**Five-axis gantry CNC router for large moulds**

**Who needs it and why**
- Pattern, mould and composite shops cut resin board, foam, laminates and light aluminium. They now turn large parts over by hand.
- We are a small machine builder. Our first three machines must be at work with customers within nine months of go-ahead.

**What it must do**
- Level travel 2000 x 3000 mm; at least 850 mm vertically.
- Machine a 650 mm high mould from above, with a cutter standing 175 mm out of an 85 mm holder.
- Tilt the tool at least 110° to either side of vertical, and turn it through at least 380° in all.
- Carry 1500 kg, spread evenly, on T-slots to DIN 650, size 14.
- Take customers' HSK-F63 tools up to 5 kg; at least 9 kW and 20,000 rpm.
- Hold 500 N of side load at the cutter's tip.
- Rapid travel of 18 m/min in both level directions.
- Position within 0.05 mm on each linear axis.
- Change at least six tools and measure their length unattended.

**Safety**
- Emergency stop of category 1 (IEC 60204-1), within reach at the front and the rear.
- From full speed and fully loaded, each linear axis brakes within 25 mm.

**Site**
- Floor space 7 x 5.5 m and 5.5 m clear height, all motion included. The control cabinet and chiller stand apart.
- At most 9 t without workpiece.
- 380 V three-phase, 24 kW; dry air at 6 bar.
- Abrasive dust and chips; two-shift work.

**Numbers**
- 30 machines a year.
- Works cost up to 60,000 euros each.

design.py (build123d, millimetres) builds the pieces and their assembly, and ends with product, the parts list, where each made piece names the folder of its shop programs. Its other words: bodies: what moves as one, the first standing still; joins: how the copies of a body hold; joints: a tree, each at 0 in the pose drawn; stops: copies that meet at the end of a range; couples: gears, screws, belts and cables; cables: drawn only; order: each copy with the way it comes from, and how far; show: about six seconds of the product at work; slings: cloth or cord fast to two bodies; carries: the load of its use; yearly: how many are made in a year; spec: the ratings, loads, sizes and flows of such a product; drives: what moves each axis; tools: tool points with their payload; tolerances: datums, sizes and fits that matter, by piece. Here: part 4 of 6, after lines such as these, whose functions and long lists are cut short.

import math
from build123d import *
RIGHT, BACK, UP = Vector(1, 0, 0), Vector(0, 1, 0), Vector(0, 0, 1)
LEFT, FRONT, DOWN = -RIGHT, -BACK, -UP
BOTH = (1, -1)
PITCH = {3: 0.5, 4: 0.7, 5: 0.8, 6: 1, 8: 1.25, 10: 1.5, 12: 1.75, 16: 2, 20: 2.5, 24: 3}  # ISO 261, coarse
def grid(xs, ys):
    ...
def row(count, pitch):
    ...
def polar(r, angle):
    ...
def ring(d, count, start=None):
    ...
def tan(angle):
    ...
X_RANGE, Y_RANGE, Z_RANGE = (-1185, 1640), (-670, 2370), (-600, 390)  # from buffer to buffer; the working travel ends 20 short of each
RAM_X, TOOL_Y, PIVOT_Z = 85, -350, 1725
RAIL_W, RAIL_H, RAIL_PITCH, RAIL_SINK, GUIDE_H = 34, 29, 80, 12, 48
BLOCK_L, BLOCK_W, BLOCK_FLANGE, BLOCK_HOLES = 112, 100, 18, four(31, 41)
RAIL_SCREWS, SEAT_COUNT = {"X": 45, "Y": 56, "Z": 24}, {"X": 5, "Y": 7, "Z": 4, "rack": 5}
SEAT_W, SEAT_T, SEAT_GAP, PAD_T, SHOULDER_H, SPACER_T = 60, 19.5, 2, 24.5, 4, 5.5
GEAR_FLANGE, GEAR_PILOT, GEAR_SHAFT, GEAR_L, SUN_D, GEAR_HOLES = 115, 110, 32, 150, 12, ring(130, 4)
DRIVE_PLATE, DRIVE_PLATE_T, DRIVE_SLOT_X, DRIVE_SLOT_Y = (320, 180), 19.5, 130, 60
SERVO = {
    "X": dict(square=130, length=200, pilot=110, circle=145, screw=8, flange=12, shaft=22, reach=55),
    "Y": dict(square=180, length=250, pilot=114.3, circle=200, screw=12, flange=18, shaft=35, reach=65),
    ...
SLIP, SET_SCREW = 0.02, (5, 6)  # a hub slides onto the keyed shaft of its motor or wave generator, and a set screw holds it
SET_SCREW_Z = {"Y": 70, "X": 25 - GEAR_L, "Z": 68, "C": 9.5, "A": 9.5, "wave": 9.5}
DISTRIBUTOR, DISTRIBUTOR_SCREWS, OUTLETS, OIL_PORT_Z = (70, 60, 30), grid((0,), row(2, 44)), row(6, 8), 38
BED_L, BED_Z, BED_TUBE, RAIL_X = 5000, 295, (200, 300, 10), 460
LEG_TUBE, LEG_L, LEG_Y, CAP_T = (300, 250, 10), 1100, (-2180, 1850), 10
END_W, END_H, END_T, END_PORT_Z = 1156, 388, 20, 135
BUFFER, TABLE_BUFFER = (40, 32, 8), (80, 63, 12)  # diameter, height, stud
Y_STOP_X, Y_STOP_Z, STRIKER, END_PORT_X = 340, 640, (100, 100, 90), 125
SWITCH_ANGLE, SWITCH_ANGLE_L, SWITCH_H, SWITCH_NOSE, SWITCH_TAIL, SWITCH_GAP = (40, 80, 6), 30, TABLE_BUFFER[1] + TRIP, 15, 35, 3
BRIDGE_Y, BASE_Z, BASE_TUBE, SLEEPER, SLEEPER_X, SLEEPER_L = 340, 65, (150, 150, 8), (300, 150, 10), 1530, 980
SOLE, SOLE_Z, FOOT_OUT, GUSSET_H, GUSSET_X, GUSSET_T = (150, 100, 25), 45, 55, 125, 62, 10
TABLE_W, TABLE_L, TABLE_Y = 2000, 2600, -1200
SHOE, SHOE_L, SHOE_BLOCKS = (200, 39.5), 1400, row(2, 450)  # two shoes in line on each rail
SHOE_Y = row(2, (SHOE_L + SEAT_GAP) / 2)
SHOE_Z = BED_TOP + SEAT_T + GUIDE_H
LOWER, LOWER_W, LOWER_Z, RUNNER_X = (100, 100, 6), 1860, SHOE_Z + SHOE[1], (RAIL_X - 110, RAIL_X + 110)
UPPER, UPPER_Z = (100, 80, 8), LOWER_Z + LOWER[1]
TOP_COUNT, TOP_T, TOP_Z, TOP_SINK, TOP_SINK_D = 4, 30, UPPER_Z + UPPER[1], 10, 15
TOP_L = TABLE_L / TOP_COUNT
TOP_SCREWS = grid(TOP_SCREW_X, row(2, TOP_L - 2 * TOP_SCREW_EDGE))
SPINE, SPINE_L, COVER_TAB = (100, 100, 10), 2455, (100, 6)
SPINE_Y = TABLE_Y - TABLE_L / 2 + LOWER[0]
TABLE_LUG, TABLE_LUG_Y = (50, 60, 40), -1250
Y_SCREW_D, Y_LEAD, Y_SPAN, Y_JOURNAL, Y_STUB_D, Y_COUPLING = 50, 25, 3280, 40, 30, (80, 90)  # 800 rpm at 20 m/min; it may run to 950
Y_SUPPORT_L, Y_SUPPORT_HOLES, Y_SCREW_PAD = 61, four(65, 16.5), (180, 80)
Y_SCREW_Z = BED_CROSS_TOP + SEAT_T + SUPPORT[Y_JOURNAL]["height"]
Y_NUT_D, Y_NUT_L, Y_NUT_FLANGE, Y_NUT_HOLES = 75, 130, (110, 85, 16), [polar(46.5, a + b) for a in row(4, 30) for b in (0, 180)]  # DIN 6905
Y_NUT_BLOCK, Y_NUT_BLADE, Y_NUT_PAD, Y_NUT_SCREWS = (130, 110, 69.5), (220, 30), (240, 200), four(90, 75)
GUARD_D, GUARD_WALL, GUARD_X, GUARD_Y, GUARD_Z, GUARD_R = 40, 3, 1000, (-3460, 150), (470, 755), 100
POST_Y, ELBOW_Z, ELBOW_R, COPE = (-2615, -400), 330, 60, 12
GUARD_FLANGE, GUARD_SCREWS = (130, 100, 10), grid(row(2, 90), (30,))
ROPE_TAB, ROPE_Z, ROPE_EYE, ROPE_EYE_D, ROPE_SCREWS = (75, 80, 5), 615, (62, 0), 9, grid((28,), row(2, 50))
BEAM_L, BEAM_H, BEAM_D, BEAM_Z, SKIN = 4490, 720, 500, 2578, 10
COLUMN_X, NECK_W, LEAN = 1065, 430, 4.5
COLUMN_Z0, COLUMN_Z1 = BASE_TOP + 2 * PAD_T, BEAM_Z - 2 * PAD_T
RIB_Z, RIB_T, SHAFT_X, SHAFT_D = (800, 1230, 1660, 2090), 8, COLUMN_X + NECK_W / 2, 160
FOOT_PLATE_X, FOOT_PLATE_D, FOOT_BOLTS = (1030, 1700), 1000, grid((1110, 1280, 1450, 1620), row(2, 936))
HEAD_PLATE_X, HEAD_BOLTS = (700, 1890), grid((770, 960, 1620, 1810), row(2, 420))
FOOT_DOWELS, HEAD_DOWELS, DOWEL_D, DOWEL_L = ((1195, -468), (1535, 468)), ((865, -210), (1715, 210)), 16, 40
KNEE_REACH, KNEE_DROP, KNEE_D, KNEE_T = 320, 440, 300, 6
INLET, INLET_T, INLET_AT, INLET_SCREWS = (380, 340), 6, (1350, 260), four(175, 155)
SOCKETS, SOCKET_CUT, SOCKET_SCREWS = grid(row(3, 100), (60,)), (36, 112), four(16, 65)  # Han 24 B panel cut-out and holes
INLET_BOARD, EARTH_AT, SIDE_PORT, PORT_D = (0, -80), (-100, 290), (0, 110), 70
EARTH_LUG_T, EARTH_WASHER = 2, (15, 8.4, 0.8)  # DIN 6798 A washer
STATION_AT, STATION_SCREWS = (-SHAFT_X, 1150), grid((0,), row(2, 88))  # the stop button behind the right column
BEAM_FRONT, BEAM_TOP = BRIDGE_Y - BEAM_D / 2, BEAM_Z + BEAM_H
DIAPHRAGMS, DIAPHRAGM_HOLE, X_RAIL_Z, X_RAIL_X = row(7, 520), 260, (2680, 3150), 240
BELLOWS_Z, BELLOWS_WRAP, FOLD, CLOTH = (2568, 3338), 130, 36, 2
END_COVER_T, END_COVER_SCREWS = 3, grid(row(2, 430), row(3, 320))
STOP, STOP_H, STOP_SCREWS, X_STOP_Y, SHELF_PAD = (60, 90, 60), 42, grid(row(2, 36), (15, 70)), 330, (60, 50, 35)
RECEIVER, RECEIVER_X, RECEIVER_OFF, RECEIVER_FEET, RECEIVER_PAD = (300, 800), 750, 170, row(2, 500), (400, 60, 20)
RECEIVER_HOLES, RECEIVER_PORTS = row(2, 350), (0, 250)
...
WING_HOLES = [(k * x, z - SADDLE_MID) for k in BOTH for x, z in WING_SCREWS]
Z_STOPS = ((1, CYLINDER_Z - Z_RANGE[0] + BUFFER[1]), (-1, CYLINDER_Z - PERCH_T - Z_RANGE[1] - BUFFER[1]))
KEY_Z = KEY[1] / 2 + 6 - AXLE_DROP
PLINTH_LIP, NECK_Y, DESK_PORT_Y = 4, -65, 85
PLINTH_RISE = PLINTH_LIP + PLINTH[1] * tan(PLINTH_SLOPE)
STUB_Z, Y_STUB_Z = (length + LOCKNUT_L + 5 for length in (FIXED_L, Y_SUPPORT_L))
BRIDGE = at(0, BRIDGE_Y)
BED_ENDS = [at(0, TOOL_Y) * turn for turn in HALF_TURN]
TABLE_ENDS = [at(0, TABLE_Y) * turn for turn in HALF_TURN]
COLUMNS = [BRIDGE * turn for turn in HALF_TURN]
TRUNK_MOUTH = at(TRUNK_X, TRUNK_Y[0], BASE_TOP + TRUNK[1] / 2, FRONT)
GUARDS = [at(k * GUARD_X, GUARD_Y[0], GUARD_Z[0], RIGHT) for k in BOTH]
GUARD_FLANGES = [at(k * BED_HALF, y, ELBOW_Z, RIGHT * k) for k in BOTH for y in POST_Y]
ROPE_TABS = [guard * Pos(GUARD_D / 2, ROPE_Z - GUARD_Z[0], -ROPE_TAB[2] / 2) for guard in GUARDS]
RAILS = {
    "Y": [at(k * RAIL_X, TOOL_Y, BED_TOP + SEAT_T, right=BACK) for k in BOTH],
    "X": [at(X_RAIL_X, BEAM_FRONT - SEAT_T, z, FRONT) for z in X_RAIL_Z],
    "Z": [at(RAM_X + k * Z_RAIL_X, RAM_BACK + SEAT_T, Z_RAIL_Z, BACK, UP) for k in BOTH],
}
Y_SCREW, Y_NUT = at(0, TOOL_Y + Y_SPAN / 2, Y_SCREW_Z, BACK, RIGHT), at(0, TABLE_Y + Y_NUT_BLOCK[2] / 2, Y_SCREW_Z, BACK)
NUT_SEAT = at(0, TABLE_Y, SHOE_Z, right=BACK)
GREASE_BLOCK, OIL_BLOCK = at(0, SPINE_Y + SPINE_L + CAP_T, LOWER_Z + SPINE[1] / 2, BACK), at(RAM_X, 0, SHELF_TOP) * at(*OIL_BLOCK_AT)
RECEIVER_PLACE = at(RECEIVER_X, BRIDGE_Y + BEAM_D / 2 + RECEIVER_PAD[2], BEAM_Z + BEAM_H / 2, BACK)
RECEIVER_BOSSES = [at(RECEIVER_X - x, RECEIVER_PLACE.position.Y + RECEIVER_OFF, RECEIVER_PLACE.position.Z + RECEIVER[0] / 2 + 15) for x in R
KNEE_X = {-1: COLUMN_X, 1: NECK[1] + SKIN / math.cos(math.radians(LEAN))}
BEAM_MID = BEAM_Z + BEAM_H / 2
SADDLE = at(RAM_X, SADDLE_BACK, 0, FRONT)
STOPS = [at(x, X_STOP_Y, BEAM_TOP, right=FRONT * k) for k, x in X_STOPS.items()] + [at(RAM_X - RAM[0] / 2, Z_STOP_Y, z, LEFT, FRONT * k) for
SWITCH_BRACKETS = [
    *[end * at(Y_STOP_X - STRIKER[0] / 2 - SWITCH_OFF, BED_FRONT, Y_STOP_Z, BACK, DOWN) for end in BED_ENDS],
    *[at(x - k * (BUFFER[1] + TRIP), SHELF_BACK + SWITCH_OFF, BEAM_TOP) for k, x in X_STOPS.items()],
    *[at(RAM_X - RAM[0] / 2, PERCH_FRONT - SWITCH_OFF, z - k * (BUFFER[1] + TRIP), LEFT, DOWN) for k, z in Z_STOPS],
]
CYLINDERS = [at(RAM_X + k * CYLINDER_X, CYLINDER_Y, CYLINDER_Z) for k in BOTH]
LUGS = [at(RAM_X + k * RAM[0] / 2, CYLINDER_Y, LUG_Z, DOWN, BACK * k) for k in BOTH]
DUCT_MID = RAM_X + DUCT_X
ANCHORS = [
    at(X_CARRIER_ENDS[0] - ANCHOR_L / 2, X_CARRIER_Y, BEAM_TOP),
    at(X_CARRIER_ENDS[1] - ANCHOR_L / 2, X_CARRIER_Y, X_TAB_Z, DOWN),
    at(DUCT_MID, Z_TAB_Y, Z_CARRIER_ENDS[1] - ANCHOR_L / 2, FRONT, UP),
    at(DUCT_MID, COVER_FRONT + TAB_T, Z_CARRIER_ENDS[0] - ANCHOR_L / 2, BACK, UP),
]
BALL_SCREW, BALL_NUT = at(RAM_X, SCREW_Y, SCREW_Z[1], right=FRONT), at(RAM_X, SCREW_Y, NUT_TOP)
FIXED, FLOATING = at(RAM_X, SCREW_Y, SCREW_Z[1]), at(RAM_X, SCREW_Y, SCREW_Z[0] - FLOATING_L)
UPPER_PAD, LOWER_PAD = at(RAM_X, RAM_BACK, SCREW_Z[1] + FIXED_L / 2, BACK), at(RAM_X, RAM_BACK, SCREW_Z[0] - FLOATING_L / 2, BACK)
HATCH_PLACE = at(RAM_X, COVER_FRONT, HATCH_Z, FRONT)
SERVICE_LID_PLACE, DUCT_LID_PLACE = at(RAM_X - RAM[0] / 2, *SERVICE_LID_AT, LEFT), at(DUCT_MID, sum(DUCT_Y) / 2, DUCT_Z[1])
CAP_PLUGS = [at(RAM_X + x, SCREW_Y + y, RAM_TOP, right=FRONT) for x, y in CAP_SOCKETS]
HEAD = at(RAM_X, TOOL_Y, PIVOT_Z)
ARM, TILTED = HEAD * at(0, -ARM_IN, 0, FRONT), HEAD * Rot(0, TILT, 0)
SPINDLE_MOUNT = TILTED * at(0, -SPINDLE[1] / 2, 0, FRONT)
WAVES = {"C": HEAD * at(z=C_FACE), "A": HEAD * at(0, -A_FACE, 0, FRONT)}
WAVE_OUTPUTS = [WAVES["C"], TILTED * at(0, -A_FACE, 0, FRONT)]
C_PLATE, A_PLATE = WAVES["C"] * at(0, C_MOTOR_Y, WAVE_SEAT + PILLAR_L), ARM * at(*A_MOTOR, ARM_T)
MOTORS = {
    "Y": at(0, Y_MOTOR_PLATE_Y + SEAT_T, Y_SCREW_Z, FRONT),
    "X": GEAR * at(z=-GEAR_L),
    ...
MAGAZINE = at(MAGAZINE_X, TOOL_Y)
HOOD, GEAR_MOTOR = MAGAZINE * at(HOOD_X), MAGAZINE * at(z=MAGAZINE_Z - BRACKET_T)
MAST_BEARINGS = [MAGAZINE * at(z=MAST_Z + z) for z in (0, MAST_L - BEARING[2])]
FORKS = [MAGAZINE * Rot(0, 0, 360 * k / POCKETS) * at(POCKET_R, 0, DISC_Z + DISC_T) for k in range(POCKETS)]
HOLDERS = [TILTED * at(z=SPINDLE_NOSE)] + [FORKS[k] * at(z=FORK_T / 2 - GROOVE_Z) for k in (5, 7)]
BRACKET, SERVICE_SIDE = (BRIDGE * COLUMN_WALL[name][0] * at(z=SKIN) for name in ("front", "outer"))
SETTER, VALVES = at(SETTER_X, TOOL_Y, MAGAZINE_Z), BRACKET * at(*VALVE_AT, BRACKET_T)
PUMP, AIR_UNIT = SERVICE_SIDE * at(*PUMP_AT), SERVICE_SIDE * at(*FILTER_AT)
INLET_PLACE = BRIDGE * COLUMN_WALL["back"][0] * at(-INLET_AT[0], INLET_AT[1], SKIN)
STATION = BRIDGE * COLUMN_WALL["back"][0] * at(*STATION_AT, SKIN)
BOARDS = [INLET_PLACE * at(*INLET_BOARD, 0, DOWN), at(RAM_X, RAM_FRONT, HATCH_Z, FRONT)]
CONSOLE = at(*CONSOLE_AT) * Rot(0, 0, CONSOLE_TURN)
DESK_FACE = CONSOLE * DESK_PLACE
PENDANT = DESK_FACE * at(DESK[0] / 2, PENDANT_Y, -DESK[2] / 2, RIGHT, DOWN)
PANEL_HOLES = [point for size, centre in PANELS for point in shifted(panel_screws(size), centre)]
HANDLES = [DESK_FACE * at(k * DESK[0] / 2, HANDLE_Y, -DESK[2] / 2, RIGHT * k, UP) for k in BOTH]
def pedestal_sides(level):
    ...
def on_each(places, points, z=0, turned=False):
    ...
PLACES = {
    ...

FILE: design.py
    "Y ball nut screw": on(Y_NUT, Y_NUT_HOLES, Y_NUT_FLANGE[2]),
    "Y nut block": [Y_NUT * at(z=-Y_NUT_BLOCK[2])],
    "Y nut blade": [at(-Y_NUT_BLADE[1] / 2, TABLE_Y, Y_SCREW_Z + Y_NUT_BLOCK[1] / 2, RIGHT)],
    "Y nut flange": [NUT_SEAT * at(z=-SPACER_T - PAD_T)],
    "Y nut spacer": [NUT_SEAT * at(z=-SPACER_T)],
    "Y nut pad": [NUT_SEAT],
    "Y nut pad screw": on(NUT_SEAT, Y_NUT_SCREWS, SHOE[1]),
    **{f"{axis} {part}": [motor] for axis, motor in MOTORS.items() for part in ("servo", "rotor")},
    **{f"{axis} servo screw": on(motor, ring(SERVO[axis]["circle"], 4), -SERVO[axis]["flange"], True) for axis, motor in MOTORS.items()},
    "End stop": STOPS,
    "Stop screw": on_each(STOPS, STOP_SCREWS, STOP[2]),
    "Buffer": [stop * at(0, 0, STOP_H, FRONT) for stop in STOPS],
    "Table buffer": [end * at(Y_STOP_X, BED_FRONT, Y_STOP_Z, BACK) for end in BED_ENDS],
    "Switch bracket": SWITCH_BRACKETS,
    "Limit switch": [bracket * at(0, 0, SWITCH_H, FRONT) for bracket in SWITCH_BRACKETS],
    # Table
    "Table shoe": [at(k * RAIL_X, TABLE_Y + y, SHOE_Z, right=BACK) for k in BOTH for y in SHOE_Y],
    "Table runner": [at(k * x, TABLE_Y + LOWER[0] / 2, LOWER_Z, right=BACK) for k in BOTH for x in RUNNER_X],
    "Table sill": [at(k * (LOWER_W - LOWER[0]) / 2, TABLE_Y + LOWER[0] / 4, z, UP * k, BACK) for k, z in zip(BOTH, (LOWER_Z, UPPER_Z))],
    "Table apron": [at(0, TABLE_Y - (TABLE_L - LOWER[0]) / 2, LOWER_Z)],
    "Table spine": [at(0, SPINE_Y + SPINE_L / 2, LOWER_Z, right=BACK)],
    "Cover tab": [end * at(0, COVER_TAB[1] - SHOE_L / 2, LOWER_Z - COVER_TAB[0] / 2, FRONT) for end in TABLE_ENDS],
    "Grease pad": [GREASE_BLOCK * at(z=-CAP_T)],
    "Grease distributor": [GREASE_BLOCK],
    "Oil distributor": [OIL_BLOCK],
    "Distributor screw": on_each([GREASE_BLOCK, OIL_BLOCK], DISTRIBUTOR_SCREWS, DISTRIBUTOR[2]),
    "Table side": [end * at((TABLE_W - UPPER[0]) / 2, 0, UPPER_Z, right=BACK) for end in TABLE_ENDS],
    "Table end": [end * at(0, (UPPER[0] - TABLE_L) / 2, UPPER_Z) for end in TABLE_ENDS],
    "Table joist": [at(0, TABLE_Y + y, UPPER_Z) for y in row(TOP_COUNT - 1, TOP_L)],
    "Table lug": [at(-(TABLE_W + TABLE_LUG[0]) / 2, TABLE_Y + TABLE_LUG_Y, UPPER_Z)],
    "Striker": [end * at(Y_STOP_X, BED_FRONT + TABLE_BUFFER[1] + abs(run) + STRIKER[1] / 2, LOWER_Z - STRIKER[2]) for end, run in zip(BED_ENDS, Y_RANGE)],
    "Table top": [at(0, TABLE_Y + y, TOP_Z) for y in row(TOP_COUNT, TOP_L)],
    "Table top screw": on_each([at(0, TABLE_Y + y, TOP_Z) for y in row(TOP_COUNT, TOP_L)], TOP_SCREWS, TOP_T - TOP_SINK),
    # Guard rails
    "Guard rail": GUARDS,
    "Guard bar": [at(k * GUARD_X, POST_Y[0], GUARD_Z[0], BACK) for k in BOTH],
    "Guard strut": [at(k * GUARD_X, y, sum(GUARD_Z) / 2, BACK, UP) for k in BOTH for y in POST_Y],
    "Guard elbow": [at(k * (GUARD_X - ELBOW_L), y, ELBOW_Z, FRONT * k) for k in BOTH for y in POST_Y],
    "Guard flange": GUARD_FLANGES,
    "Guard screw": on_each(GUARD_FLANGES, GUARD_SCREWS, GUARD_FLANGE[2]),
    "Tube plug": [at(k * GUARD_X, GUARD_Y[1], z, BACK) for k in BOTH for z in GUARD_Z],
    "Rope tab": ROPE_TABS,
    "Rope switch": [ROPE_TABS[0] * at(z=ROPE_TAB[2])],
    "Rope switch screw": on(ROPE_TABS[0], ROPE_SCREWS, ROPE_TAB[2] + 6),
    # Columns
    "Column foot": [side * at(z=COLUMN_Z0 - PAD_T) for side in COLUMNS],
    "Column head": [side * at(z=COLUMN_Z1) for side in COLUMNS],
    "Column front": [COLUMNS[0] * COLUMN_WALL["front"][0]],
    "Column back": [COLUMNS[0] * COLUMN_WALL["back"][0]],
    "Column face": [COLUMNS[1] * COLUMN_WALL["front"][0], COLUMNS[1] * COLUMN_WALL["back"][0] * flipped(SKIN)],
    "Column inner side": [side * COLUMN_WALL["inner"][0] for side in COLUMNS],
    "Column service side": [COLUMNS[0] * COLUMN_WALL["outer"][0]],
    "Column outer side": [COLUMNS[1] * COLUMN_WALL["outer"][0]],
    **{f"{name} rib": [side * at(z=z) for side in COLUMNS] for name, z in zip(("First", "Second", "Third", "Fourth"), RIB_Z)},
    **{f"{name} knee": [side * at(KNEE_X[k], y, COLUMN_Z1, FRONT) for side in COLUMNS for y in (SKIN - KNEE_D / 2, KNEE_D / 2)] for name, k in (("Inner", -1), ("Outer", 1))},
    "Knee strip": [
        side * at(x + k * KNEE_REACH / 2 + max(k, 0) * KNEE_DROP * tan(LEAN), 0, COLUMN_Z1 - KNEE_DROP / 2, Vector(-k * KNEE_DROP, 0, KNEE_REACH), Vector(k * KNEE_REACH, 0, KNEE_DROP))
        for side in COLUMNS
        for k, x in KNEE_X.items()
    ],
    "Foot bolt": on_each(COLUMNS, FOOT_BOLTS, COLUMN_Z0),
    "Head bolt": on_each(COLUMNS, HEAD_BOLTS, COLUMN_Z1, True),
    "Dowel": on_each(COLUMNS, FOOT_DOWELS, COLUMN_Z0 - PAD_T - DOWEL_L / 2) + on_each(COLUMNS, HEAD_DOWELS, COLUMN_Z1 + PAD_T + DOWEL_L / 2, True),
    # Beam
    "Beam pad": [side * at(z=BEAM_Z - PAD_T) for side in COLUMNS],
    "Beam floor": [side * at(z=BEAM_Z) for side in COLUMNS],
    "Right beam roof": [COLUMNS[0] * at(z=BEAM_TOP - SKIN)],
    "Left beam roof": [COLUMNS[1] * at(z=BEAM_TOP - SKIN)],
    "Beam web": [BRIDGE * at(k * BEAM_L / 4, j * (SKIN - BEAM_D / 2), BEAM_MID, FRONT * j) for j in BOTH for k in BOTH],
    "Diaphragm": [at(x - RIB_T / 2, BRIDGE_Y, BEAM_MID, RIGHT) for x in DIAPHRAGMS],
    "Beam end": [side * at(BEAM_L / 2 - RIB_T, 0, BEAM_MID, RIGHT) for side in COLUMNS],
    "Beam cover": [at(x, BRIDGE_Y, BEAM_MID, RIGHT) for x in (BEAM_L / 2, -BEAM_L / 2 - END_COVER_T)],
    "Beam cover screw": on_each([side * at(BEAM_L / 2, 0, BEAM_MID, RIGHT) for side in COLUMNS], END_COVER_SCREWS, END_COVER_T),
    "Right bellows": [at(RAM_X + SADDLE_W / 2 + FRAME_T, 0, BELLOWS_Z[0], RIGHT)],
    "Left bellows": [at(-BEAM_L / 2, 0, BELLOWS_Z[0], RIGHT)],
    "Carrier tray": [at(sum(TRAY_X) / 2, X_CARRIER_Y, BEAM_TOP)],
    "Receiver pad": [RECEIVER_PLACE * at(x, 0, -RECEIVER_PAD[2], right=BACK) for x in RECEIVER_FEET],
    "Receiver": [RECEIVER_PLACE],
    "Receiver screw": on(RECEIVER_PLACE, grid(RECEIVER_FEET, RECEIVER_HOLES), 6),
    "Balance valve": [RECEIVER_BOSSES[0]],
    # Saddle
    "Saddle plate": [SADDLE * at(0, SADDLE_MID)],
    "Saddle shelf": [at(RAM_X, 0, SHELF_TOP - SHELF_T)],
    "Shelf pad": [at(RAM_X + k * (SADDLE_W - SHELF_PAD[0]) / 2, X_STOP_Y, SHELF_TOP - SHELF_T - SHELF_PAD[2]) for k in BOTH],
    "Shelf rib": [at(RAM_X + k * SHELF_RIB_X - GUSSET_T / 2, SHELF_FRONT, SHELF_TOP, RIGHT) for k in BOTH],
    "Cylinder perch": [at(RAM_X, PERCH_BACK, CYLINDER_Z - PERCH_T) * turn for turn in (Location(), flipped(PERCH_T))],
    "Perch rib": [at(RAM_X + k * PERCH_RIB_X - GUSSET_T / 2, PERCH_BACK, CYLINDER_Z - PERCH_T, RIGHT, FRONT) for k in BOTH],
    "Block stool": [at(RAM_X + x, SADDLE_FRONT, z, FRONT, UP) for x, z in Z_BLOCKS],
    "Nut block": [at(RAM_X, SCREW_Y, NUT_Z)],
    "Nut spacer": [SADDLE * at(0, NUT_Z + NUT_BLOCK[2] / 2, SADDLE_T)],
    "Nut block screw": on(SADDLE * at(0, NUT_Z + NUT_BLOCK[2] / 2), NUT_BLOCK_SCREWS, turned=True),
    "Ball nut": [BALL_NUT],
    "Ball nut screw": on(BALL_NUT, NUT_HOLES, NUT_FLANGE),
    "Saddle wing": [SADDLE * at(0, SADDLE_MID, SADDLE_RAW[1]) * turn for turn in (Location(), flipped(WING_T))],
    "Wing screw": on(SADDLE * at(0, SADDLE_MID), WING_HOLES, SADDLE_RAW[1] + WING_T),

    "Bellows frame": [at(RAM_X + x, 0, BELLOWS_Z[0], RIGHT) for x in (SADDLE_W / 2, -SADDLE_W / 2 - FRAME_T)],
    "Bellows frame screw": [at(RAM_X + k * (SADDLE_W / 2 + FRAME_T), FRAME_SCREW_Y, z, RIGHT * k) for k in BOTH for z in FRAME_SCREW_Z],
    "Cylinder": CYLINDERS,
    "Cylinder screw": on_each(CYLINDERS, CYLINDER_HOLES, -PERCH_T, True),
    "Duct post": [at(DUCT_MID, DUCT_POST_Y + DUCT_POST[1] / 2, (SHELF_TOP + DUCT_Z[0]) / 2, FRONT, UP)],
    "Duct floor": [at(DUCT_MID, 0, DUCT_Z[0])],
    "Duct": [at(DUCT_MID, sum(DUCT_Y) / 2, DUCT_Z[1], DOWN, LEFT)],
    "Duct cap": [at(DUCT_MID, y, sum(DUCT_Z) / 2, way) for y, way in zip(DUCT_Y, (FRONT, BACK))],
    "Duct lid": [DUCT_LID_PLACE],
    "Duct lid screw": on(DUCT_LID_PLACE, DUCT_LID_SCREWS, DUCT_LID[2]),
    "X anchor tab": [ANCHORS[1] * at(up=DOWN)],
    "Z anchor tab": [ANCHORS[2] * at(up=DOWN)],
    "Anchor": ANCHORS,
    "Anchor screw": on_each(ANCHORS, ANCHOR_HOLES, ANCHOR_T),
    "X carrier": [at(X_CARRIER_BEND, X_CARRIER_Y, X_CARRIER_Z, FRONT)],
    "Z carrier": [at(DUCT_MID, Z_CARRIER_Y, Z_CARRIER_BEND, LEFT, UP)],
    # Ram
    "Ram tube": [at(RAM_X, RAM_BACK, RAM_MID, FRONT, UP)],
    "Ram flange": [at(RAM_X, TOOL_Y, RAM_FOOT)],
    "Ram cap": [at(RAM_X, SCREW_Y, RAM_Z1)],
    "Upper screw pad": [UPPER_PAD],
    "Lower screw pad": [LOWER_PAD],
    "Fixed support": [FIXED],
    "Fixed ring": [FIXED],
    "Floating support": [FLOATING],
    "Floating ring": [FLOATING],
    "Support screw": on(UPPER_PAD, FIXED_HOLES, SEAT_T + SUPPORT_SEAT) + on(LOWER_PAD, FLOATING_HOLES, SEAT_T + SUPPORT_SEAT),
    "Ball screw": [BALL_SCREW],
    "Locknut": [BALL_SCREW * at(z=FIXED_L)],
    "Coupling": [BALL_SCREW * at(z=STUB_Z)],
    "Rod lug": LUGS,
    "Lug screw": [lug * at(0, LUG_ANGLE[2], z, BACK) for lug in LUGS for z in LUG_SCREWS],
    "Piston rod": [cylinder * at(z=LUG_Z - CYLINDER_Z) for cylinder in CYLINDERS],
    "Rod nut": [lug * at(0, CYLINDER_X - RAM[0] / 2, LUG_ANGLE[2]) for lug in LUGS],
    "Ram cover": [HATCH_PLACE * at(z=-COVER_T)],
    "Ram cover side": [at(RAM_X + x, COVER_SCREW_Y, RAM_MID, RIGHT) for x in (RAM[0] / 2, -RAM[0] / 2 - COVER_T)],
    "Ram cover screw": [at(RAM_X + k * (RAM[0] / 2 + COVER_T), COVER_SCREW_Y, z, RIGHT * k) for k in BOTH for z in COVER_SCREW_Z],
    "Hatch": [HATCH_PLACE],
    "Hatch screw": on(HATCH_PLACE, HATCH_SCREWS, COVER_T),
    "Service lid": [SERVICE_LID_PLACE],
    "Service lid screw": on(SERVICE_LID_PLACE, SERVICE_LID_SCREWS, COVER_T),
    "Cap socket": CAP_PLUGS,
    "Cap socket screw": on_each(CAP_PLUGS, SOCKET_SCREWS, 4),
    "Cap plug": CAP_PLUGS,
    "Cap plug screw": on_each(CAP_PLUGS, PLUG_SCREWS, PLUG_SEAT),
    "Carrier jib": [at(*ANCHORS[3].position, FRONT)],
    "Jib rib": [at(RAM_X + RAM[0] / 2 + COVER_T, COVER_FRONT + TAB_T, JIB_Z[2] - TAB_T)],
    # Head
    "Head adapter": [at(RAM_X, TOOL_Y, COVER_Z)],
    "Adapter screw": on(at(RAM_X, TOOL_Y), ADAPTER_SCREWS, COVER_Z, True),
    "Wave case": list(WAVES.values()),
    "Head dowel": on(at(RAM_X, TOOL_Y), ADAPTER_DOWELS[:1], RAM_FOOT - HEAD_PIN[1] / 2) + on(ARM, ARM_DOWELS[:1], -HEAD_PIN[1] / 2),
    "Adapter diamond pin": on(at(RAM_X, TOOL_Y), ADAPTER_DOWELS[1:], RAM_FOOT),
    "Arm diamond pin": on(ARM, ARM_DOWELS[1:]),
    "Wave output": WAVE_OUTPUTS,
    "Cable tube": WAVE_OUTPUTS,
    "Wave generator": list(WAVES.values()),
    "Wave case screw": on_each(WAVES.values(), WAVE_HOLES, WAVE_SEAT + WAVE_FLANGE),
    "Wave pulley": [wave * at(z=PULLEY_Z) for wave in WAVES.values()],
    "C motor pulley": [WAVES["C"] * at(0, C_MOTOR_Y, PULLEY_Z, right=LEFT)],
    "A motor pulley": [WAVES["A"] * at(*A_MOTOR, PULLEY_Z, right=LEFT)],
    "C belt": [WAVES["C"] * at(z=PULLEY_Z + (PULLEY_W - BELT_W) / 2, right=BACK)],
    "A belt": [WAVES["A"] * at(z=PULLEY_Z + (PULLEY_W - BELT_W) / 2, right=Vector(*A_MOTOR))],
    "Pillar": on(C_PLATE, PILLARS, -PILLAR_L),
    "C motor plate": [C_PLATE],
    "Pillar screw": on(C_PLATE, PILLARS, MOTOR_PLATE_T),
    "C housing": [HEAD * at(z=HOUSING_Z)],
    "C housing screw": on(HEAD, WAVE_OUT_HOLES, HOUSING_ROOF, True),
    "Housing lid": [HEAD * at(z=HOUSING_Z - LID_T)],
    "Lid screw": on(HEAD, LID_SCREWS, HOUSING_Z - LID_T, True),
    "Arm": [ARM],
    "Arm screw": on(ARM, ARM_SCREWS, ARM_T - ARM_SINK),
    "A motor plate": [A_PLATE],
    "A plate screw": on(ARM, A_PLATE_SCREWS, ARM_T + MOTOR_PLATE_T),
    "Arm shell": [ARM * at(z=ARM_T)],
    "Shell screw": on(ARM, SHELL_BOSSES, ARM_SINK, True),
    "Plaque": [ARM * at(0, PLAQUE_Z, ARM_T + SHELL_D)],
    "Spindle mount": [SPINDLE_MOUNT],
    "Mount screw": on(SPINDLE_MOUNT, WAVE_OUT_HOLES, MOUNT_SINK, True),
    "Spindle": [TILTED],
    "Spindle shaft": [TILTED],
    "Spindle plug": [SPINDLE_MOUNT],
    "Spindle dowel": on(SPINDLE_MOUNT, SPINDLE_DOWELS[:1], -SPINDLE_PIN[1] / 2),
    "Spindle diamond pin": on(SPINDLE_MOUNT, SPINDLE_DOWELS[1:], turned=True),
    "Spindle screw": on(SPINDLE_MOUNT, SPINDLE_SCREWS, -SPINDLE_FOOT, True),
    "Nozzle": [TILTED * at(*NOZZLE_AT, SPINDLE_ENDS[0])],
    "Holder": HOLDERS,
    "Cutter": [HOLDERS[0] * at(z=-HOLDER_L)],
    "Spare cutter": [HOLDERS[2] * at(z=-HOLDER_L)],
    # Magazine and services
    "Magazine bracket": [BRACKET],
    "Bracket screw": on(BRACKET, BRACKET_SCREWS, BRACKET_T),
    "Magazine platform": [GEAR_MOTOR],
    "Platform rib": [GEAR_MOTOR * at(k * PLATFORM_RIB_X - GUSSET_T / 2, up=RIGHT) for k in BOTH],
    "Setter shelf": [SETTER * at(z=-SETTER_SHELF_T)],
    "Setter rib": [SETTER * at(-GUSSET_T / 2, 0, -SETTER_SHELF_T, RIGHT)],
    "Setter post": [SETTER],
    "Tool setter": [SETTER * at(z=SETTER_POST[2])],
    "Setter screw": on(SETTER, SETTER_SCREWS, SETTER_POST[2] + 8),
    "Valve island": [VALVES],
    "Valve screw": on(VALVES, VALVE_SCREWS, 10),
    "Magazine tray": [HOOD * at(z=MAGAZINE_Z)],
    "Magazine hood": [HOOD * at(z=HOOD_Z)],
    "Magazine hoop": [HOOD * at(z=z) * Rot(0, 0, 180 + HOOP_GAP) for z in (MAST_Z + HOOP_D / 2, HOOD_Z - HOOP_D / 2)],
    "Hood stay": [HOOD * at(STAY_AT[0], STAY_AT[1] + STAY[1] / 2, (MAGAZINE_Z + HOOD_Z - HOOD_ARM[1]) / 2, FRONT, UP)],
    "Hood arm": [HOOD * at(z=HOOD_Z - HOOD_ARM[1]) * Rot(0, 0, HOOD_ARM_TURN)],
    "Hood screw": on(HOOD, [polar(r, HOOD_ARM_TURN) for r in HOOD_SCREWS], HOOD_Z + HOOD_T),
    "Hood apron": [HOOD * Rot(0, 0, APRON_ANGLE) * at(APRON_R, 0, HOOD_Z, RIGHT)],
    "Mast": [MAGAZINE * at(z=MAST_Z)],
    "Outer ring": MAST_BEARINGS,
    "Inner ring": MAST_BEARINGS,
    "Magazine axle": [MAGAZINE * at(z=MAST_Z)],
    "Axle key": [MAGAZINE * at(AXLE_END / 2 - KEY_DEPTH, 0, MAST_Z + KEY_Z, RIGHT)],
    "Gear motor": [GEAR_MOTOR],
    "Gear motor output": [GEAR_MOTOR],
    "Mast screw": on(GEAR_MOTOR, MAST_SCREWS, -GEARHEAD_L, True),
    "Magazine hub": [MAGAZINE * at(z=MAST_Z + MAST_L)],
    "Hub pin": [MAGAZINE * at(-HUB_BOSS[0] / 2, 0, MAST_Z + MAST_L + PIN_Z, RIGHT)],
    "Tool disc": [MAGAZINE * at(z=DISC_Z)],
    "Hub screw": on(MAGAZINE, HUB_SCREWS, DISC_Z + DISC_T),
    "Tool fork": FORKS,
    "Fork clamp": [fork * at(z=FORK_T) for fork in FORKS],
    "Fork screw": on_each(FORKS, FORK_SCREWS, FORK_T + FORK_CLAMP_T),
    "Oil pump": [PUMP],
    "Air unit": [AIR_UNIT],
    "Service screw": on(PUMP, PUMP_SCREWS, 4) + on(AIR_UNIT, FILTER_SCREWS, 4),
    "Inlet plate": [INLET_PLACE],
    "Inlet screw": on(INLET_PLACE, INLET_SCREWS, INLET_T),
    "Socket": on(INLET_PLACE, SOCKETS, INLET_T),
    "Socket screw": on_each(on(INLET_PLACE, SOCKETS, INLET_T), SOCKET_SCREWS, 4),
    "Earth lug": [INLET_PLACE * at(*EARTH_AT)],
    "Earth washer": [INLET_PLACE * at(*EARTH_AT, EARTH_LUG_T)],
    "Earth screw": [INLET_PLACE * at(*EARTH_AT, EARTH_LUG_T + EARTH_WASHER[2])],
    "Stop station": [STATION],
    "Station button": [STATION],
    "Station screw": on(STATION, STATION_SCREWS, 4),
    "Spacer": on_each(BOARDS, BOARD_HOLES),
    "Sensor board": [board * at(z=SPACER_L) for board in BOARDS],
    "Board screw": on_each(BOARDS, BOARD_HOLES, SPACER_L + BOARD[2]),
    # Console
    "Plinth floor": [CONSOLE * at(z=PLINTH_Z)],
    "Plinth side": [CONSOLE * at(x, 0, PLINTH_TOP, RIGHT) for x in (PLINTH[0] / 2 - PANEL_T, -PLINTH[0] / 2)],
    "Plinth back": [CONSOLE * at(0, PLINTH[1] / 2, PLINTH_TOP, FRONT)],
    "Plinth top": [CONSOLE * at(z=PLINTH_TOP + (PLINTH_LIP + PLINTH_RISE) / 2) * Rot(PLINTH_SLOPE, 0, 0)],
    "Console foot": on(CONSOLE, PLINTH_FEET, PLINTH_Z),
    **{f"{level.title()} pedestal {side}": [CONSOLE * PEDESTAL_WALL[level, side][0]] for level in ("lower", "upper") for side in ("front", "back")},
    "Lower pedestal side": pedestal_sides("lower"),
    "Upper pedestal side": pedestal_sides("upper"),
    "Pedestal waist": [CONSOLE * at(z=WAIST[4])],
    "Pedestal cap": [CONSOLE * at(z=COLLAR[4])],
    "Desk ear": [CONSOLE * at(k * EAR_X - TAB_T / 2, 0, COLLAR[4] + PANEL_T, RIGHT) for k in BOTH],
    "Desk shell": [DESK_FACE * at(up=DOWN, right=BACK)],
    "Desk back": [DESK_FACE * at(0, DESK[1] / 2, -DESK[2])],
    "Control panel": [DESK_FACE * at(0, CNC_Y)],
    "Screen": [DESK_FACE * at(0, CNC_Y, 3)],
    "Machine panel": [DESK_FACE * at(*KEY_AT)],
    "Panel screw": on(DESK_FACE, PANEL_HOLES, 6),
    "Stop button": [DESK_FACE * at(*STOP_BUTTON_AT)],
    "Button nut": [DESK_FACE * at(*STOP_BUTTON_AT, -DESK_T, DOWN)],
    "Handle": HANDLES,
    "Handle screw": on_each(HANDLES, grid((0,), row(2, HANDLE_L)), 6),
    "Weld nut": on_each(HANDLES, grid((0,), row(2, HANDLE_L)), -DESK_T, True) + on(DESK_FACE, PANEL_HOLES, -DESK_T, True) + on(HATCH_PLACE, HATCH_SCREWS, -COVER_T, True),
    "Cable bush": [
        BRIDGE * COLUMN_WALL["inner"][0] * at(*SIDE_PORT, SKIN), SERVICE_SIDE * at(*SERVICE_PORT),
        CONSOLE * at(0, NECK_Y, COLLAR[4] + PANEL_T), CONSOLE * at(0, sum(WAIST[2:4]) / 2, HIP[4]), at(DUCT_MID, DUCT_PORT_Y, DUCT_Z[0], DOWN),
    ],
    "Grommet": [
        *on_each([end * at(0, BED_FRONT, BED_Z, FRONT) for end in BED_ENDS], END_PORTS, END_T),
        *[at(RAM_X - RAM[0] / 2, SWITCH_PORT_Y, z + k * SWITCH_PORT_Z, LEFT) for k, z in Z_STOPS], at(RAM_X, RAM_FRONT, RAM_PORT_Z, FRONT),
    ],
    "Window trim": [at(ROOF_PORT_X, X_CARRIER_Y, BEAM_TOP)],
    "Conduit grommet": [TRUNK_MOUTH * at(z=CAP_T), CONSOLE * at(0, PLINTH[1] / 2, PLINTH_TOP + CONDUIT_Z, BACK)],
    "Rope bush": on_each(ROPE_TABS, [ROPE_EYE], ROPE_TAB[2]),
    "Pendant": [PENDANT],
    "Pendant magnet": [PENDANT],
}
HUBS = {"Y": "Y coupling", "X": "X reducer input", "Z": "Coupling", "C": "C motor pulley", "A": "A motor pulley", "wave": "Wave pulley"}
PLACES["Set screw"] = [place * at(-SHAFT_END[shaft] / 2 - SET_SCREW[1], 0, SET_SCREW_Z[shaft], LEFT) for shaft, hub in HUBS.items() for place in PLACES[hub]]

# ================ What each piece is ================

STEEL, SHEET, ALUMINIUM = "mild steel S235", "steel DC01", "aluminium 6061-T6"
GREY, DARK, YELLOW, GREEN, ORANGE, BLACK = "#56656f paint", "#20272d paint", "#f0b428 paint", "#22953c paint", "#dd3f1e paint", "black paint"
MADE = {
    (STEEL, GREY): """Right bed side, Left bed side, Bed cross, Bed end, Leg, Leg cap, Sleeper, Sleeper cap, Base tie, Base yoke, Base brace, Riser, Base pad, Trunking, Trunking cap,
        Bed ledge, Bed strap, Foot sole, Foot gusset, Y rail seat, X rail seat, Z rail seat, Rack seat, Table shoe, Table runner, Table sill, Table apron,
        Table spine, Table side, Table end, Table joist, Table lug, Striker, Column foot, Column head, Column front, Column back, Column face, Column inner side,
        Column service side, Column outer side, First rib, Second rib, Third rib, Fourth rib, Inner knee, Outer knee, Knee strip, Beam pad, Beam floor, Right beam roof,
        Left beam roof, Beam web, Diaphragm, Beam end, Carrier tray, Saddle plate, Saddle shelf, Shelf pad, Shelf rib, Cylinder perch, Perch rib, Duct post, Duct floor,
        X anchor tab, Z anchor tab, Ram tube, Ram flange, Ram cap, Upper screw pad, Lower screw pad, Carrier jib, Jib rib, Inlet plate, Plinth floor, Desk ear, Switch bracket,
        Deck rib, Y screw pad, Y motor plate, Y nut block, Y nut blade, Y nut flange, Y nut pad, Cover tab, Grease pad, Receiver pad""",
    (SHEET, GREY): """Nose cover, Nose cheek, Nose corner, Beam cover, Saddle wing, Duct, Duct cap, Ram cover, Ram cover side, Hatch, Plinth side, Plinth back, Plinth top,
        Lower pedestal back, Lower pedestal side, Upper pedestal front, Upper pedestal back, Pedestal waist, Pedestal cap, Desk shell, Desk back, Duct lid, Service lid""",
    (SHEET, GREEN): "Lower pedestal front, Upper pedestal side",
    (SHEET, BLACK): "End deck, Side deck, Bellows frame",
    (SHEET, YELLOW): "Magazine tray, Magazine hood, Hood apron",
    (STEEL, YELLOW): "Guard rail, Guard bar, Guard strut, Guard elbow, Guard flange, Rope tab, Magazine hoop, Hood stay, Hood arm",
    (STEEL, DARK): "Magazine bracket, Magazine platform, Platform rib, Setter shelf, Setter rib, Setter post",
    (STEEL, "blackened steel"): "Drive plate, End stop, Block stool, Nut block, Rod lug, Head adapter, C motor plate, A motor plate, Nut spacer, Y nut spacer",
    ("steel C45", "blackened steel"): "Magazine axle",
    ("free-cutting steel 11SMnPb30", "blackened steel"): "Pillar",
    (ALUMINIUM, "aluminium"): "C housing, Housing lid, Spindle mount, Tool disc, Cable tube",
    (ALUMINIUM, "#74828b aluminium"): "Table top",
    (ALUMINIUM, ORANGE): "Arm, Magazine hub",
    (ALUMINIUM, YELLOW): "Mast",
    ("aluminium A356", ORANGE): "Arm shell",
    ("stainless steel 304", "stainless steel"): "Plaque, Fork clamp",
    ("acetal (POM)", "white plastic"): "Tool fork",
    ("FR4", "green"): "Sensor board",
}
# Every screw on a moving body, a rail or a drive is set with medium threadlocker.
SCREWS = {
    ("ISO4762", 3, 6): "Board screw",
    ("ISO4762", 4, 10): "Socket screw, Cap socket screw",
    ("ISO4762", 5, 12): "A servo screw, Rope switch screw, Station screw",
    ("ISO4762", 5, 16): "A plate screw, Setter screw",
    ("ISO4762", 5, 20): "Valve screw",
    ("ISO4762", 5, 40): "Distributor screw, Cap plug screw",
    ("ISO4762", 6, 10): "Anchor screw",
    ("ISO4762", 6, 16): "C servo screw, Wing screw, Service screw, Inlet screw",
    ("ISO4762", 6, 20): "Fork screw",
    ("ISO4762", 6, 25): "Hub screw",
    ("ISO4762", 6, 30): "Rack screw",
    ("ISO4762", 6, 40): "Wave case screw, Shell screw",
    ("ISO4762", 6, 80): "Pillar screw",
    ("ISO4762", 8, 12): "Earth screw",
    ("ISO4762", 8, 20): "Lug screw, Mount screw",
    ("ISO4762", 8, 70): "Stop screw",
    ("ISO4762", 8, 30): "Y rail screw, X rail screw, Z rail screw, X servo screw, Z servo screw, Ball nut screw, C housing screw, Table top screw",
    ("ISO4762", 8, 35): "Reducer screw, Cylinder screw",
    ("ISO4762", 8, 40): "Spindle screw",
    ("ISO4762", 8, 160): "Mast screw",
    ("ISO4762", 10, 20): "Guard screw, Receiver screw",
    ("ISO4762", 10, 30): "Bracket screw",
    ("ISO4762", 10, 35): "X block screw, Y ball nut screw",
    ("ISO4762", 10, 45): "Arm screw",  # class 10.9, drawn to 30 kN
    ("ISO4762", 10, 55): "Y block screw",
    ("ISO4762", 10, 80): "Support screw",
    ("ISO4762", 10, 120): "Z block screw",
    ("ISO4762", 12, 35): "Y servo screw",
    ("ISO4762", 12, 40): "Drive plate screw",
    ("ISO4762", 12, 45): "Adapter screw",
    ("ISO4762", 12, 55): "Nut block screw",
    ("ISO4762", 12, 65): "Y nut pad screw",
    ("ISO4762", 12, 90): "Y support screw",
    ("ISO4026", *SET_SCREW): "Set screw",
    ("ISO4017", 20, 45): "Foot bolt, Head bolt",
    ("ISO7380", 4, 6): "Duct lid screw",
    ("ISO7380", 4, 10): "Lid screw",
    ("ISO7380", 5, 10): "Nose screw, Bellows frame screw, Hatch screw",
    ("ISO7380", 5, 16): "Handle screw, Panel screw",
    ("ISO7380", 6, 12): "Deck screw, Beam cover screw, Ram cover screw, Hood screw, Service lid screw",
}


def names(listed):
    return [name.strip() for name in listed.split(",")]


SCREW_OF = {name: size for size, listed in SCREWS.items() for name in names(listed)}
# These clamp less than their diameter and stretch too little to stay tight, so they are bought with a polyamide patch on the thread.
PATCHED = names("""Deck screw, Nose screw, Beam cover screw, Receiver screw, Wing screw, Bellows frame screw, Duct lid screw, Anchor screw, Ram cover screw,
    Service lid screw, Lid screw, Mount screw, Hood screw, Service screw, Station screw, Board screw""")


def threads(d, z0, z1, points=((0, 0),), male=False, pitch=None):
    return [{"male": male, "d": d, "pitch": pitch or PITCH[d], "from": [x, y, z0], "to": [x, y, z1]} for x, y in points]


def set_thread(shaft, r):
    d, z = SET_SCREW[0], SET_SCREW_Z[shaft]
    return [{"male": False, "d": d, "pitch": PITCH[d], "from": [-r, 0, z], "to": [-SHAFT_END[shaft] / 2, 0, z]}]


def unit(name, grams, finish="steel", material="steel", **more):
    return {"bought": name, "grams": grams, "finish": finish, "material": material, **more}


SERVO_UNITS = {
    "X": ("AC servo motor 400 V 1.8 kW 11.5 N m, 130 frame, 23-bit absolute encoder", 6600, 2200),
    "Y": ("AC servo motor 400 V 4.4 kW 28.4 N m, 180 frame, 23-bit absolute encoder", 12500, 5500),
    "Z": ("AC servo motor 400 V 1.8 kW 11.5 N m, 130 frame, 23-bit absolute encoder, 24 V spring brake 20 N m", 8200, 2600),
    "C": ("AC servo motor 400 V 750 W 2.39 N m, 80 frame, 23-bit absolute encoder, 24 V spring brake", 2300, 700),
    "A": ("AC servo motor 400 V 600 W 1.91 N m, 60 frame, 23-bit absolute encoder, 24 V spring brake", 1750, 450),
}
REDUCER = "planetary reducer size 115, 10:1, 230 N m, for a 130 frame"
Y_SCREW_SET, Y_SUPPORT_UNIT = "ball screw 50 x 25 with preloaded flanged nut, ends machined", "screw support BK40 with paired angular-contact bearings"
CAP_CONNECTOR = "keyed modular connector size 24 B, 500 V 40 A, with self-sealing hose couplings: panel socket and screw-locked hood"
STATION_UNIT = "emergency stop button in a box, two NC contacts 24 V"
RACK_SET, SCREW_SET = "helical rack and pinion set, module 2, 30 teeth, hardened and ground", "ball screw 40 x 10 with flanged nut, ends machined"
WAVE_UNIT = "hollow strain wave reducer size 40, 100:1, with crossed-roller bearing and lip seals"
SPINDLE_UNIT = "motor spindle 380 V 10 kW 24000 rpm, HSK-F63, liquid-cooled, with drawbar, clamp sensors, thermistor and keyed plug for leads and hoses"
CYLINDER_UNIT = "air cylinder ISO 15552, 63 x 1050, long rod with floating end"
GEAR_MOTOR_UNIT = "servo gear motor 400 V 200 W 50:1 with keyed hollow output, brake and encoder"
MAST_BEARING_UNIT = "deep groove ball bearing 6205-2RS, sealed on both sides and greased for life"
FIXED_UNIT, FLOATING_UNIT = "screw support BK30 with paired angular-contact bearings", "screw support BF30 with ball bearing"
BOUGHT = {
    "Levelling foot": unit("levelling foot M24 with 100 cast pad", 1500, BLACK, threads=threads(24, 125, 24, male=True)),
    "Foot nut": {"bought": "ISO4032 M24"},
    "Rod nut": unit("hexagon nut ISO 8673, M16 x 1.5", 35, threads=threads(16, 0, 14.8, pitch=1.5)),
    "Weld nut": unit("hexagon weld nut DIN 929 M5", 2, GREY, threads=threads(5, 0, 4)),
    "Cable bush": unit("rubber cable grommet for a 70 hole", 14, "black rubber", "rubber"),
    "Grommet": unit("rubber cable grommet for a 25 hole", 3, "black rubber", "rubber"),
    "Window trim": unit("rubber edge grommet for a 140 x 110 opening", 25, "black rubber", "rubber"),
    "Conduit grommet": unit("rubber cable grommet for a 40 hole", 6, "black rubber", "rubber"),
    "Rope bush": unit("nylon grommet for a 9 hole", 1, "black plastic", "PA6"),
    "Earth lug": unit("earth ring terminal 10 mm2, M8", 12, "nickel", "copper"),
    "Earth washer": unit("toothed lock washer DIN 6798 A 8.4", 1, "zinc steel"),
    "Dowel": {"bought": "ISO2338 16x40"},
    "Hub pin": {"bought": "ISO2338 6x40"},
    "Head dowel": {"bought": "ISO2338 10x32"},
    "Spindle dowel": {"bought": "ISO2338 8x24"},
    **{name: unit("diamond locating pin 10 x 35, hardened and ground, shank p6", 17) for name in ("Adapter diamond pin", "Arm diamond pin")},
    "Spindle diamond pin": unit("diamond locating pin 8 x 27, hardened and ground, shank p6", 8),
    "Washer": {"bought": "ISO7089 M12"},
    "Outer ring": unit(MAST_BEARING_UNIT, 90),
    "Inner ring": unit(MAST_BEARING_UNIT, 40),
    **{f"{axis} rail": unit(f"profile rail size 35, {count * RAIL_PITCH} long", round(6.3 * count * RAIL_PITCH)) for axis, count in RAIL_SCREWS.items()},
    **{f"{axis} block": unit("flanged linear guide block size 35, preloaded, with wipers", 1560, threads=threads(10, GUIDE_H, GUIDE_H - BLOCK_FLANGE, BLOCK_HOLES)) for axis in RAILS},
    "Rack": unit(RACK_SET, 12700),
    "Pinion": unit(RACK_SET, 650),
    "Rack oiler": unit("felt rack oiler on a hollow M8 stud", 45, "brass", "brass", threads=threads(8, DRIVE_PLATE_T, 0, male=True)),
    "Oil distributor": unit("oil distributor with twelve metering valves", 380, "aluminium", "aluminium"),
    "Grease distributor": unit("progressive grease distributor with nipple, nine outlets open", 850),
    "X reducer case": unit(REDUCER, 5500, "aluminium", threads=threads(8, 0, -20, GEAR_HOLES) + threads(SERVO["X"]["screw"], -GEAR_L, 26 - GEAR_L, ring(SERVO["X"]["circle"], 4))),
    "X reducer output": unit(REDUCER, 2200),
    "X reducer input": unit(REDUCER, 700, threads=set_thread("X", 28)),
    "Y ball screw": unit(Y_SCREW_SET, 48000, threads=[
        thread for z, k in ((0, 1), (-Y_SPAN, -1)) for thread in threads(Y_JOURNAL, z + k * Y_STUB_Z, z + k * (Y_SUPPORT_L - 3), male=True, pitch=1.5)
    ]),
    "Y ball nut": unit(Y_SCREW_SET, 2900),
    "Y support": unit(Y_SUPPORT_UNIT, 6200, "blackened steel"),
    "Y support ring": unit(Y_SUPPORT_UNIT, 600),
    "Y locknut": unit("precision locknut M40 x 1.5", 210, threads=threads(Y_JOURNAL, 0, LOCKNUT_L, pitch=1.5)),
    "Y coupling": unit("backlash-free keyed coupling 80 x 90, bores 30 and 35, 190 N m", 1000, "aluminium", "aluminium", threads=set_thread("Y", 40)),
    **{f"{axis} servo": unit(name, grams, BLACK, "aluminium") for axis, (name, grams, _) in SERVO_UNITS.items()},
    **{f"{axis} rotor": unit(name, grams) for axis, (name, _, grams) in SERVO_UNITS.items()},
    "Ball screw": unit(SCREW_SET, 11000, threads=threads(JOURNAL, STUB_Z, FIXED_L - 3, male=True, pitch=1.5)),
    "Ball nut": unit(SCREW_SET, 1600),
    "Fixed support": unit(FIXED_UNIT, 2800, "blackened steel"),
    "Fixed ring": unit(FIXED_UNIT, 250),
    "Floating support": unit(FLOATING_UNIT, 1800, "blackened steel"),
    "Floating ring": unit(FLOATING_UNIT, 120),
    "Locknut": unit("precision locknut M30 x 1.5", 120, threads=threads(JOURNAL, 0, LOCKNUT_L, pitch=1.5)),
    "Coupling": unit("backlash-free keyed coupling 56 x 80, bores 22 and 25, 60 N m", 450, "aluminium", "aluminium", threads=set_thread("Z", 28)),
    "Cylinder": unit(CYLINDER_UNIT, 5500, "aluminium", "aluminium", threads=threads(8, 0, 20, CYLINDER_HOLES)),
    "Piston rod": unit(CYLINDER_UNIT, 5400, "chrome", threads=threads(16, 0, -34, male=True, pitch=1.5)),
    "Receiver": unit("air receiver 50 l, 11 bar, with feet and drain", 21000, GREY, threads=[
        {"male": False, "d": 20, "pitch": 1.5, "from": [0, RECEIVER[0] / 2 + 15, RECEIVER_OFF], "to": [0, RECEIVER[0] / 2 - 2, RECEIVER_OFF]}
    ]),
    "Balance valve": unit("precision air regulator with check valve, 8 bar safety valve and 24 V pressure switch", 950, "aluminium", "aluminium", threads=threads(20, 0, -12, male=True, pitch=1.5)),
    "Buffer": unit("rubber buffer 40 x 32 with M8 stud, 57 J", 70, "black rubber", "rubber", threads=threads(8, 0, -16, male=True)),
    "Table buffer": unit("rubber buffer 80 x 63 with M12 stud, 400 J", 600, "black rubber", "rubber", threads=threads(12, 0, -24, male=True)),
    "Limit switch": unit("inductive limit switch M12, 24 V PNP, normally closed, 8 mm range", 30, "nickel", "brass", threads=threads(12, 0, -SWITCH_TAIL, male=True, pitch=1)),
    **{f"{side} bellows": unit(f"pleated bellows of coated fabric, {side.lower()} of the saddle", 4500, "#0b0d10 fabric", "fabric") for side in ("Right", "Left")},
    **{f"{end} way cover": unit(f"pleated rail bellows of coated fabric, {end.lower()}", 1200, "#0b0d10 fabric", "fabric") for end in ("Front", "Rear")},
    "X carrier": unit("cable carrier 100 x 55, R150", 4400, "black plastic", "PA6"),
    "Z carrier": unit("cable carrier 100 x 55, R210", 3500, "black plastic", "PA6"),
    "Anchor": unit("end clip for a 100 x 55 cable carrier", 340, BLACK),
    "Wave case": unit(WAVE_UNIT, 2900),
    "Wave output": unit(WAVE_UNIT, 1700, threads=threads(8, 0, 16, WAVE_OUT_HOLES)),
    "Wave generator": unit(WAVE_UNIT, 800),
    "Wave pulley": unit("timing pulley HTD 5M, 48 teeth, keyed bore 56", 110, "aluminium", "aluminium", threads=set_thread("wave", 36)),
    **{f"{axis} motor pulley": unit(f"timing pulley HTD 5M, 24 teeth, keyed bore {SERVO[axis]['shaft']}", 45, "aluminium", "aluminium", threads=set_thread(axis, 17)) for axis in WAVES},
    "C belt": unit("timing belt HTD 425-5M-15", 25, "black rubber", "rubber"),
    "A belt": unit("timing belt HTD 700-5M-15", 42, "black rubber", "rubber"),
    "Spindle": unit(SPINDLE_UNIT, 13500, DARK, "aluminium", threads=threads(10, SPINDLE_ENDS[0], SPINDLE_ENDS[0] + 12, [NOZZLE_AT], pitch=1)),
    "Spindle shaft": unit(SPINDLE_UNIT, 6500),
    "Spindle plug": unit(SPINDLE_UNIT, 90, "black plastic", "PA6"),
    "Nozzle": unit("jointed air nozzle M10 x 1", 25, "#2743a6 plastic", "acetal (POM)", threads=threads(10, 0, 10, male=True, pitch=1)),
    "Holder": unit("tool holder HSK-F63 with ER40 collet", 1300),
    "Cutter": unit("end mill 25 x 225", 750),
    "Spare cutter": unit("end mill 25 x 150", 480, "blackened steel"),
    "Gear motor": unit(GEAR_MOTOR_UNIT, 4200, DARK, "aluminium"),
    "Gear motor output": unit(GEAR_MOTOR_UNIT, 450),
    "Axle key": unit("parallel key DIN 6885 A 6 x 6 x 28", 8),
    "Tool setter": unit("tool length setter 24 V, IP67", 600, "stainless steel"),
    "Valve island": unit("valve island, five solenoid valves 24 V 1 W", 900, "aluminium", "aluminium"),

    "Oil pump": unit("lubrication pump 24 V 30 W, 2 l tank with level switch", 3200, "#e6dfa8 plastic", "PA6"),
    "Air unit": unit("air filter and relieving regulator G3/8 with gauge", 600, "aluminium", "aluminium"),
    "Socket": unit("keyed modular panel socket size 24 B, 500 V 40 A", 450, "aluminium", "aluminium"),
    "Cap socket": unit(CAP_CONNECTOR, 450, "aluminium", "aluminium", threads=threads(5, 12, -2, PLUG_SCREWS)),
    "Cap plug": unit(CAP_CONNECTOR, 520, DARK, "aluminium"),
    "Stop station": unit(STATION_UNIT, 170, "yellow plastic", "PC"),
    "Station button": unit(STATION_UNIT, 30, "red plastic", "PA6"),
    "Spacer": unit("hexagon spacer M3 x 10, male and female", 2, "brass", "brass", threads=threads(3, 0, -6, male=True) + threads(3, SPACER_L, 3)),
    "Rope switch": unit("rope-pull stop switch 24 V, two channels", 180, "white plastic", "PA6"),
    "Tube plug": unit("ribbed rubber plug for 40 x 3 tube", 25, "black rubber", "rubber"),
    "Console foot": unit("rubber foot 50 x 28 with M10 stud", 90, "black rubber", "rubber", threads=threads(10, 0, PLINTH_T, male=True)),
    "Control panel": unit("CNC operator panel 24 V 40 W with screen and keypad", 4500, "#3c4750 plastic", "aluminium"),
    "Screen": unit("CNC operator panel 24 V 40 W with screen and keypad", 300, "#10161b plastic", "glass"),
    "Machine panel": unit("machine control panel 24 V 5 W with keys and override dials", 1800, "#2b343c plastic", "aluminium"),
    "Stop button": unit("emergency stop button 22, two NC contacts 24 V", 70, "red plastic", "PA6", threads=threads(22, 0, -45, male=True, pitch=1.5)),
    "Button nut": unit("ring nut M22 x 1.5", 4, "black plastic", "PA6", threads=threads(22, 0, 6, pitch=1.5)),
    "Handle": unit("bow handle 340", 260, "black plastic", "PA6"),
    "Pendant": unit("handwheel pendant 24 V", 420, "black plastic", "ABS"),
    "Pendant magnet": unit("neodymium pot magnet 43 x 6", 30, "nickel"),
}
PIECES = {
    **{name: {"folder": name.lower().replace(" ", "_"), "material": material, "finish": finish} for (material, finish), listed in MADE.items() for name in names(listed)},
    **{name: {"bought": "{} M{}x{}".format(*size) + (" with locking nylon patch DIN 267-28" if name in PATCHED else "")} for name, size in SCREW_OF.items()},
    **BOUGHT,
}

# ================ Joins ================


def each(listed):
    """The copies in a list such as "Leg, Dowel-1, Dowel-3..4"; a name without a number stands for all its copies."""
    found = []
    for entry in names(listed):
        name, _, numbers = entry.partition("-")
        first, _, last = (numbers or f"1..{len(PLACES[name])}").partition("..")
        found += [f"{name}-{k}" for k in range(int(first), int(last or first) + 1)]
    return found


def shared(many, few, how="weld"):
    """Joins the first copies, in equal runs, to the second."""
    many, few = each(many), each(few)
    return [[copy, few[k * len(few) // len(many)], how] for k, copy in enumerate(many)]


def crossed(some, others):
    return [[a, b, "weld"] for a in each(some) for b in each(others)]


BED_SIDES, FOOT_WALLS, ROOFS = "Right bed side, Left bed side", "Leg cap, Sleeper cap, Base brace", "Right beam roof, Left beam roof"
COLUMN_SKINS = {1: ("Column front", "Column back", "Column service side"), 2: ("Column face-1", "Column face-2", "Column outer side")}


def ribs_of(k):
    return f"First rib-{k}, Second rib-{k}, Third rib-{k}, Fourth rib-{k}"


def column_welds(k):
    front, back, outer = COLUMN_SKINS[k]
    sides, pair = f"Column inner side-{k}, {outer}", f"{2 * k - 1}..{2 * k}"
    return [
        *crossed(f"{front}, {back}, {sides}", f"Column foot-{k}, Column head-{k}"),
        *crossed(f"{front}, {back}, {ribs_of(k)}", sides),
        *crossed(f"Inner knee-{pair}", f"Column inner side-{k}, Column head-{k}, Knee strip-{2 * k - 1}"),
        *crossed(f"Outer knee-{pair}", f"{outer}, Column head-{k}, Knee strip-{2 * k}"),
    ]


WELDS = [
    *crossed("Bed cross, Bed end, Leg", BED_SIDES),
    *[join for name in ("Riser", "Y rail seat", "Bed ledge", "Bed strap") for join in shared(name, BED_SIDES)],
    *shared("Leg cap", "Leg"), *shared("Sleeper cap", "Sleeper"), *shared("Base pad", "Sleeper"),
    *shared("Deck rib", "Bed cross-1..6"), *shared("Deck rib", ", ".join([BED_SIDES] * 6)), *shared("Y screw pad, Y motor plate", "Bed cross-6, Bed cross-1, Bed cross-6"),
    *crossed("Sleeper, Riser, Base pad, Trunking", "Base tie"), *crossed("Riser", "Base yoke"),
    *shared("Base brace", "Base yoke"), *shared("Base brace", "Sleeper-1, Sleeper-2, Sleeper-2, Sleeper-1"), *shared("Trunking", "Base brace-1"), *shared("Trunking cap", "Trunking"),
    *shared("Nose cheek", "Nose cover"), *shared("Nose corner", "Nose cover"), *shared("Foot gusset", "Foot sole"), *shared("Foot gusset", FOOT_WALLS),
    *crossed("Table runner-1..2", "Table shoe-1..2"), *crossed("Table runner-3..4", "Table shoe-3..4"), *crossed("Table runner, Table sill, Table spine", "Table apron, Table joist, Table end-2"),
    *crossed("Table end, Table joist", "Table side"), *shared("Table end-1", "Table apron"), *shared("Table lug", "Table side-2"),
    *shared("Y nut pad, Cover tab, Grease pad", "Table spine"), *crossed("Y nut block, Y nut flange", "Y nut blade"), *shared("Striker", "Table runner-1, Table runner-3"),
    *[join for name in ("Guard strut", "Guard bar", "Rope tab") for join in shared(name, "Guard rail")],
    *shared("Guard strut", "Guard bar"), *shared("Guard elbow", "Guard bar"), *shared("Guard flange", "Guard elbow"),
    *column_welds(1), *column_welds(2),
